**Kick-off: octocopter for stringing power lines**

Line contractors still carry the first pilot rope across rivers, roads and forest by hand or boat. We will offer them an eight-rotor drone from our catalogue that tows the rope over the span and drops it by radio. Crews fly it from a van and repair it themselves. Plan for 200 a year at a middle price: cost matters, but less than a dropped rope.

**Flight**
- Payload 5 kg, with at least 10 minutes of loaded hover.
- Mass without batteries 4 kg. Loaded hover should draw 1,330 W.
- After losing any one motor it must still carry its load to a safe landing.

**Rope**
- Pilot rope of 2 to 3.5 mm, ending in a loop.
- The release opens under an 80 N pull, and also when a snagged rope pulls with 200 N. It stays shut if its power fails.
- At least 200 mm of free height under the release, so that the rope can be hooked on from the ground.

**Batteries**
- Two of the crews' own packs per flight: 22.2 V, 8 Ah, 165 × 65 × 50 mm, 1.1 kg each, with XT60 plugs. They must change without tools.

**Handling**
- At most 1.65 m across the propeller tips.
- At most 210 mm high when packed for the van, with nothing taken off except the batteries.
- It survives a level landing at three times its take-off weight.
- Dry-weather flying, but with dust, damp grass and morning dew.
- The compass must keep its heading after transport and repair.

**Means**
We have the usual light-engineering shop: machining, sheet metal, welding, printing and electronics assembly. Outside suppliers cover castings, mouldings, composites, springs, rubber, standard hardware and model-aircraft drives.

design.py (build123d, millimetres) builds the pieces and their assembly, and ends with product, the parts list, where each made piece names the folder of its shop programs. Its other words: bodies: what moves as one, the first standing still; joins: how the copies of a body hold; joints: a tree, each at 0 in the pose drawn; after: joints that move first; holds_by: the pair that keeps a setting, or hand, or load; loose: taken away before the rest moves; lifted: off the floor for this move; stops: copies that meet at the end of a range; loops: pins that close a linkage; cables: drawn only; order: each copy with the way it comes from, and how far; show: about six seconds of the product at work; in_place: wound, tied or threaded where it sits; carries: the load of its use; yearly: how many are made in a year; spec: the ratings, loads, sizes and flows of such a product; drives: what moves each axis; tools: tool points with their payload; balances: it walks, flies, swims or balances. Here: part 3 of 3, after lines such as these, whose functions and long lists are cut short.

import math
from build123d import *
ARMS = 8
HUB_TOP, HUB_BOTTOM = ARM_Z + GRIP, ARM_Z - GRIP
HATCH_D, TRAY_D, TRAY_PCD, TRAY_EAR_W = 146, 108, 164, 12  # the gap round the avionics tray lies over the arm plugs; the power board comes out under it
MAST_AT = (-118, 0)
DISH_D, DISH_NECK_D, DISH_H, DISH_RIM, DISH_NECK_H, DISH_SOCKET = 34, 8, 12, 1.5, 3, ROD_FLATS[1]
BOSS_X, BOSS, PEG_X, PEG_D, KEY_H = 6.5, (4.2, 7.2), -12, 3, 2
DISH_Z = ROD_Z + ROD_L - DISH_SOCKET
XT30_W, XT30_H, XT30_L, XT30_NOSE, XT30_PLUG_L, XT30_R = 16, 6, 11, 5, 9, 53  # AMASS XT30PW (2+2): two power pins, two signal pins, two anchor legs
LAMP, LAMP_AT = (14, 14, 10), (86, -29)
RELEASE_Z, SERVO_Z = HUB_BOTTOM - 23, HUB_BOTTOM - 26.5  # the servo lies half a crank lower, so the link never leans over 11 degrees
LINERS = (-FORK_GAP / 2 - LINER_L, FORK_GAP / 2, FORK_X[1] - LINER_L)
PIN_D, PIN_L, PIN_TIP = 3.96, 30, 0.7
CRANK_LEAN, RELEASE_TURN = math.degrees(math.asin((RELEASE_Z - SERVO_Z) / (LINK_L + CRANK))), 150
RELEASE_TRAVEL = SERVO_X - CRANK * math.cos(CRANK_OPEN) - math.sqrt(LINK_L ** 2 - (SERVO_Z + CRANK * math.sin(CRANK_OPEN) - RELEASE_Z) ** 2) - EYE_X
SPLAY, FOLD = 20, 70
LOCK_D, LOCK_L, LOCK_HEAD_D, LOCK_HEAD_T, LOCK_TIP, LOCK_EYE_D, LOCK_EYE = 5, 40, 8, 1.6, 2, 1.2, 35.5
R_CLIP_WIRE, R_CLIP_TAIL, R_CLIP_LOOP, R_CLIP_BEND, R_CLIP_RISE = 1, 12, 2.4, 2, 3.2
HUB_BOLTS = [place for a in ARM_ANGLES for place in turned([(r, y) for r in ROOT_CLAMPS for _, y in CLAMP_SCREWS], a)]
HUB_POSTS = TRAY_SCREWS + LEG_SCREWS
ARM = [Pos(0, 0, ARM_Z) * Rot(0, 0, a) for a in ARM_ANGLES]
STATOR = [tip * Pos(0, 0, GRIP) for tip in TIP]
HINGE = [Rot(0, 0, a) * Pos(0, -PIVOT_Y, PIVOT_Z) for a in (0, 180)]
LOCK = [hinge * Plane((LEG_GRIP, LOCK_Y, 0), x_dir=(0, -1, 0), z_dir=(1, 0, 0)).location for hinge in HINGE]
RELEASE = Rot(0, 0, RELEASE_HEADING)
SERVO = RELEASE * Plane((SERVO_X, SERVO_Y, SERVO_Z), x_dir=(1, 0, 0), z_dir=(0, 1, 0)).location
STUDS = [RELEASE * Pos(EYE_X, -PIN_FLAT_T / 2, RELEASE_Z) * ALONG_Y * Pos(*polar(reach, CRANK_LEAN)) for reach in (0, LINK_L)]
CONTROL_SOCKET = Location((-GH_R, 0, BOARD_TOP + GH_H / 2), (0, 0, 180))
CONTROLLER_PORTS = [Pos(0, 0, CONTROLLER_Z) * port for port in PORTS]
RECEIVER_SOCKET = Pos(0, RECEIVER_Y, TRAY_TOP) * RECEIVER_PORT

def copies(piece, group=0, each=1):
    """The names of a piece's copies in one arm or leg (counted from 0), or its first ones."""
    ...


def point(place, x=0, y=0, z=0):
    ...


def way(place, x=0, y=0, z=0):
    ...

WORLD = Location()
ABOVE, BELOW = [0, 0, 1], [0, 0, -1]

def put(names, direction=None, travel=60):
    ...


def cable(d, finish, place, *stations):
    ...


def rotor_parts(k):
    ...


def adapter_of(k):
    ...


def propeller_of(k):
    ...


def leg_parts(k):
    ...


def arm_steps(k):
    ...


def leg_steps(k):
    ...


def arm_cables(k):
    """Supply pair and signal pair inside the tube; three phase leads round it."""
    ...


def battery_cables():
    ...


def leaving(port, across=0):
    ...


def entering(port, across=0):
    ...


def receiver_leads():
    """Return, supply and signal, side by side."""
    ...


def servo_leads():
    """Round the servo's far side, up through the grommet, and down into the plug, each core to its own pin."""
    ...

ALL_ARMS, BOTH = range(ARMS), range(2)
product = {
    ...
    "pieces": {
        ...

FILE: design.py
        # every screw and set screw in tapped metal goes in with medium thread locker; all others have lock nuts
        **{name: {"bought": f"ISO7380 M3x{length}", "finish": "stainless steel"} for name, length in {
            "Tee screw": 35, "Propeller screw": 12, "Foot screw": 10, "Servo screw": 10, "Bracket screw": 10, "Tray screw": 10,
            "Hub bolt": 8, "Mount bolt": 8, "Lower hub screw": 8, "Upper hub screw": 8, "Holder screw": 8, "Board screw": 6, "Fork screw": 6, "Motor screw": 6, "Horn screw": 6}.items()},
        **{f"{name} nut": {"bought": "ISO10511 M3"} for name in ("Foot", "Holder", "Servo", "Tee")},
    },
    "bodies": {
        "frame": ["Bottom plate-1"],
        **{f"rotor {k + 1}": rotor_parts(k) + adapter_of(k) + propeller_of(k) + copies("Propeller plate", k) + copies("Adapter screw", k, 2)
           + copies("Propeller screw", k, 2) for k in ALL_ARMS},
        "crank": ["Servo output-1", "Servo horn-1", "Horn screw-1", "Link stud-2", "Stud clip-2"],
        "link": ["Link-1"],
        "release pin": ["Release pin-1", "Link stud-1", "Stud clip-1"],
        **{f"leg {k + 1}": leg_parts(k) for k in BOTH},
        **{f"lock pin {k + 1}": copies("Lock pin", k) for k in BOTH},
        **{f"lock clip {k + 1}": copies("Lock clip", k) for k in BOTH},
    },
    "joins": [
        *[[pin, collar, "press"] for piece, count in (("Root", 2 * ARMS), ("Mount", 2 * ARMS), ("Leg", 4))
          for pin, collar in zip(copies(f"{piece} clamp pin", 0, count), copies(f"{piece} clamp", 0, count))],
        *[[bush, "Fork-1", "press"] for bush in copies("Pin bush", 0, len(LINERS))],
        *[[f"Arm bush-{k + 1}", f"Arm tube-{k + 1}", "press"] for k in ALL_ARMS],
        *[[loop, f"Arm tube-{k + 1}", "tie"] for k in ALL_ARMS for loop in copies("Cable tie", k, 2)],
        *[[plug, f"Speed controller board-{k + 1}", "press"] for k in ALL_ARMS for plug in copies("Bullet plug", k, 3)],
        *[[f"Arm socket-{k + 1}", "Power board-1", "solder"] for k in ALL_ARMS],
        *[[f"Arm plug-{k + 1}", f"Arm socket-{k + 1}", "press"] for k in ALL_ARMS],
        ["Control socket-1", "Power board-1", "solder"], ["Servo header-1", "Power board-1", "solder"],
        ["Control plug-1", "Control socket-1", "press"], ["Servo plug-1", "Servo header-1", "snap"], ["Signal plug-4", "Receiver-1", "press"],
        *[[plug, "Flight controller case-1", "press"] for plug in ["Control plug-2", *copies("Signal plug", 0, 3)]],
        *[[f"Speed controller sleeve-{k + 1}", f"Lower plate-{k + 1}", "glue"] for k in ALL_ARMS],
        ["Damping pad-1", "Tray-1", "glue"], ["Flight controller case-1", "Damping pad-1", "glue"], ["Receiver-1", "Tray-1", "glue"],
        ["Status lamp-1", "Top plate-1", "glue"], ["Antenna-1", "Antenna seat-1", "glue"],
        *[[pad, "Deck-1", "glue"] for pad in copies("Battery pad", 0, 2)],
        ["Near strap-1", "Deck-1", "tie"], ["Far strap-1", "Deck-1", "tie"],
        # epoxy
        *[[collar, f"Arm tube-{k + 1}", "glue"] for k in ALL_ARMS for collar in copies("Root clamp", k, 2) + copies("Mount clamp", k, 2)],
        *[[collar, f"Strut-{k + 1}", "glue"] for k in BOTH for collar in copies("Leg clamp", k, 2)],
        ["Antenna seat-1", "Mast rod-1", "glue"],
        *[[f"{piece}-{k + 1}", f"Tee-{k + 1}", "glue"] for k in BOTH for piece in ("Skid", "Strut")],
        *[[end, f"Skid-{k + 1}", "press"] for k in BOTH for end in copies("Skid foam", k, 2) + copies("Skid cap", k, 2)],
    ],
    "joints": [
        *[{"name": f"rotor {k + 1}", "type": "hinge", "on": "frame", "moves": f"rotor {k + 1}", "at": point(STATOR[k]), "axis": ABOVE} for k in ALL_ARMS],
        {"name": "release", "type": "hinge", "on": "frame", "moves": "crank", "at": point(SERVO), "axis": way(RELEASE, y=1), "range": [0, RELEASE_TURN]},
        {"name": "link", "type": "hinge", "on": "crank", "moves": "link", "at": point(STUDS[1]), "axis": way(RELEASE, y=1)},
        {"name": "pin", "type": "slide", "on": "frame", "moves": "release pin", "at": [0, 0, RELEASE_Z], "axis": way(RELEASE, x=1), "range": [0, round(RELEASE_TRAVEL, 2)]},
        *[{"name": f"lock pin {k + 1}", "type": "slide", "on": "frame", "moves": f"lock pin {k + 1}", "at": point(LOCK[k]), "axis": way(LOCK[k], z=1),
           "range": [0, LOCK_L + 4], "loose": True, "after": {f"lock clip {k + 1}": R_CLIP_TAIL + LOCK_D}} for k in BOTH],
        *[{"name": f"lock clip {k + 1}", "type": "slide", "on": "frame", "moves": f"lock clip {k + 1}", "at": point(LOCK[k], z=-LOCK_EYE), "axis": way(LOCK[k], x=-1),
           "range": [0, R_CLIP_TAIL + LOCK_D], "loose": True, "holds_by": [f"Lock clip-{k + 1}", f"Lock pin-{k + 1}"]} for k in BOTH],
        *[{"name": f"leg {k + 1}", "type": "hinge", "on": "frame", "moves": f"leg {k + 1}", "at": point(HINGE[k]), "axis": way(HINGE[k], x=-1), "range": [0, FOLD],
           "lifted": True, "holds_by": [f"Friction washer-{2 * k + 1}", f"Leg bracket-{k + 1}"]} for k in BOTH],
    ],
    "stops": [{"joint": f"leg {k + 1}", "at": at, "between": [f"Leg clamp-{2 * k + 1}", f"Leg bracket-{k + 1}"]} for k in BOTH for at in (0, FOLD)],
    "loops": [{"between": ["link", "release pin"], "at": point(STUDS[0]), "axis": way(RELEASE, y=1)}],
    # 360 rpm/V gives 0.0265 N m/A: 0.4 N m at 15 A, 0.8 N m at 30 A; at 7,000 rpm a propeller takes 0.53 N m and 21 A, and gives 26 N
    # the release runs dry: an 80 N rope takes 50 N at the pin and 0.4 N m; a snagged one, at the aircraft's whole 200 N, 1.0 N m, or 1.5 with dirty bushes
    "drives": [
        *[{"joint": f"rotor {k + 1}", "by": [f"Motor base-{k + 1}", f"Motor bell-{k + 1}"], "rated": 0.4, "peak": 0.8, "speed": 42000} for k in ALL_ARMS],
        {"joint": "release", "by": ["Servo case-1", "Servo output-1"], "rated": 0.65, "peak": 2, "speed": 375},
    ],
    "tools": [{"on": "Release pin-1", "at": [0, 0, RELEASE_Z], "payload_kg": 5}],
    "balances": True,
    "carries": [{"on": ["Release pin-1"], "newtons": 80}, {"on": ["Battery pad-1", "Battery pad-2"], "newtons": 22}],
    # Rails
    #     -> two XT60 plugs -> 10 AWG leads -> the power board's planes -> eight XT30 sockets -> 14 AWG pairs in the arms -> 40 A speed controllers
    #   5 V, 3 A: its own fuse F1 -> step-down regulator U1 on the power board -> control loom -> flight controller -> antenna, receiver and status lamp
    #   6.8 V, 3 A: its own fuse F2 -> step-down regulator U2 on the power board -> servo header -> release servo (2.6 A stalled)
    #   the motor rail has no fuse, since one that blew would drop the aircraft; the controllers limit the current and the flight controller watches the voltage
    # Signals
    #   motor 1 to 8: three phase leads and bullet plugs from its own speed controller, which senses back-EMF; there is no encoder or brake
    #   speed controller 1 to 8 and servo: pulses from the flight controller, through the control loom and the power board, then the arm's signal pair or the servo's lead
    #   battery voltage: divider on the power board -> control loom; position and heading: antenna cable; pilot's commands: receiver cable
    # Stop: the transmitter disarms the motors and the receiver's failsafe brings the aircraft home; the two XT60 plugs isolate everything
    "cables": [
        *[lead for k in ALL_ARMS for lead in arm_cables(k)],
        *battery_cables(),
        cable(4, "black plastic", WORLD, leaving(CONTROL_SOCKET), ((-TRAY_D / 2 - 13, -2, HUB_TOP - 4), ABOVE), entering(CONTROLLER_PORTS[0])),
        cable(3, "black rubber", WORLD, ((MAST_AT[0] + BOSS_X, MAST_AT[1], DISH_Z + DISH_H - KEY_H), BELOW), ((MAST_AT[0] + BOSS_X, MAST_AT[1], DISH_Z + DISH_NECK_H), BELOW),
              ((-82, 6, 341), (1, 0, -1)), entering(CONTROLLER_PORTS[1])),
        cable(2, "grey plastic", WORLD, leaving(CONTROLLER_PORTS[3]), ((LAMP_AT[0] - LAMP[0] / 2, LAMP_AT[1], HUB_TOP + LAMP[2] / 2), (1, 0, 0))),
        *receiver_leads(),
        *servo_leads(),
    ],
    "order": [
        put(["Bottom plate-1"]), put(copies("Board spacer", 0, 4), ABOVE), put(copies("Board screw", 0, 4), BELOW),
        {"group": "fork", "steps": [
            put(["Fork-1"]), put(["Pin bush-1"], way(RELEASE, x=-1), 20), put(["Pin bush-2"], way(RELEASE, x=1), 30), put(["Pin bush-3"], way(RELEASE, x=1), 20),
            put(["Release pin-1"], way(RELEASE, x=1), PIN_L + 2), put(["Link stud-1"], way(RELEASE, y=-1), 20)]},
        {"group": "horn", "steps": [put(["Servo horn-1"]), put(["Link stud-2"], way(RELEASE, y=-1), 20)]},
        {"group": "servo", "steps": [
            put(["Servo holder-1"]), put(["Servo case-1", "Servo output-1"], way(RELEASE, y=1)), put(copies("Servo washer", 0, 4), way(RELEASE, y=1), 30),
            put(copies("Servo screw", 0, 4), way(RELEASE, y=1), 30), put(copies("Servo nut", 0, 4), way(RELEASE, y=-1), 40),
            put(["@horn"], way(RELEASE, y=1), 30), put(["Horn screw-1"], way(RELEASE, y=1), 30)]},
        put(["@fork"], BELOW), put(["@servo"], BELOW), put(["Servo grommet-1", *copies("Leg bracket", 0, 2)], BELOW),
        put(copies("Fork screw", 0, 4) + copies("Holder screw", 0, 2) + copies("Hub post", 0, len(HUB_POSTS)), ABOVE),
        put(copies("Holder nut", 0, 2) + copies("Bracket screw", 0, 8) + copies("Lower hub screw", 0, 4), BELOW),
        put(["Link-1"], way(RELEASE, y=1), 30), put(copies("Stud clip", 0, 2), BELOW),
        {"group": "board", "steps": [put(["Power board-1"]), put(copies("Arm socket", 0, ARMS) + ["Control socket-1", "Servo header-1"], ABOVE)]},
        put(["@board"], ABOVE), put(copies("Board screw", 1, 4), ABOVE),
        *[step for k in ALL_ARMS for step in arm_steps(k)],
        *[{"put": copies("Arm plug", k), "path": [[(XT30_NOSE + 0.2) * v for v in way(ARM[k], x=1)], [0, 0, 60]]} for k in ALL_ARMS],
        {"put": ["Control plug-1"], "path": [[-5, 0, 0], [0, 0, 60]]}, put(["Servo plug-1"], ABOVE),
        {"group": "top", "steps": [
            put(["Top plate-1"]), put(copies("Deck post", 0, 4) + ["Mast foot-1"], ABOVE), put(copies("Post screw", 0, 4), BELOW),
            put(copies("Foot screw", 0, 4), ABOVE), put(copies("Foot nut", 0, 4), BELOW)]},
        put(["@top"], ABOVE, 100), put(copies("Hub bolt", 1, len(HUB_BOLTS)) + copies("Upper hub screw", 0, 8), ABOVE),
        put(["Tray-1"], ABOVE), put(["Lead grommet-1", *copies("Tray screw", 0, 4)], ABOVE),
        *[step for k in BOTH for step in leg_steps(k)],
        put(["Damping pad-1", "Receiver-1", "Status lamp-1"], ABOVE), put(["Flight controller case-1", "Flight controller board-1"], ABOVE),
        *[{"put": [name], "path": [[5 * v for v in way(port, x=1)], [0, 0, 60]]}
          for name, port in zip(["Control plug-2", *copies("Signal plug", 0, 4)], [*CONTROLLER_PORTS, RECEIVER_SOCKET])],
        put(copies("Battery plug", 0, 2), ABOVE),
        {"group": "mast", "steps": [put(["Mast rod-1"]), put(["Antenna seat-1"], ABOVE), put(["Antenna-1"], ABOVE)]},
        put(["@mast"], ABOVE), put(["Mast set screw-1"], [-1, 0, 0], 20),
        put(["Deck-1"], ABOVE), put(copies("Deck screw", 0, 4) + copies("Battery pad", 0, 2), ABOVE),
        put(copies("Buckle", 0, 2), ABOVE),
        *[{"put": [f"{end} strap-1", f"{end} hook tape-1"], "in_place": "threaded"} for end in ("Near", "Far")],
        put([name for k in ALL_ARMS for name in adapter_of(k)], ABOVE), put(copies("Adapter screw", 0, 2 * ARMS), ABOVE),
        put([name for k in ALL_ARMS for name in propeller_of(k)], ABOVE), put(copies("Propeller plate", 0, ARMS), ABOVE),
        put(copies("Propeller screw", 0, 2 * ARMS), ABOVE),
    ],
    "show": [
        {"move": {f"rotor {k + 1}": turns * 360 * (-1, 1)[k % 2] for k in ALL_ARMS} | {"release": opened}, "seconds": 1.5, "steady": True}
        for turns, opened in ((1, 0), (4, 0), (7, RELEASE_TURN), (10, 0))],
    "spec": {"grams": 4000, "volts": 22.2, "watts": 1330,
             "loads": [{"on": "Motor plate-1", "newtons": 26, "way": ABOVE}],  # one rotor at full thrust
             "work": [{"drive": "release", "by": "motor", "out": "pin", "travel": 13, "newtons": 50, "rated": 650}]},
}
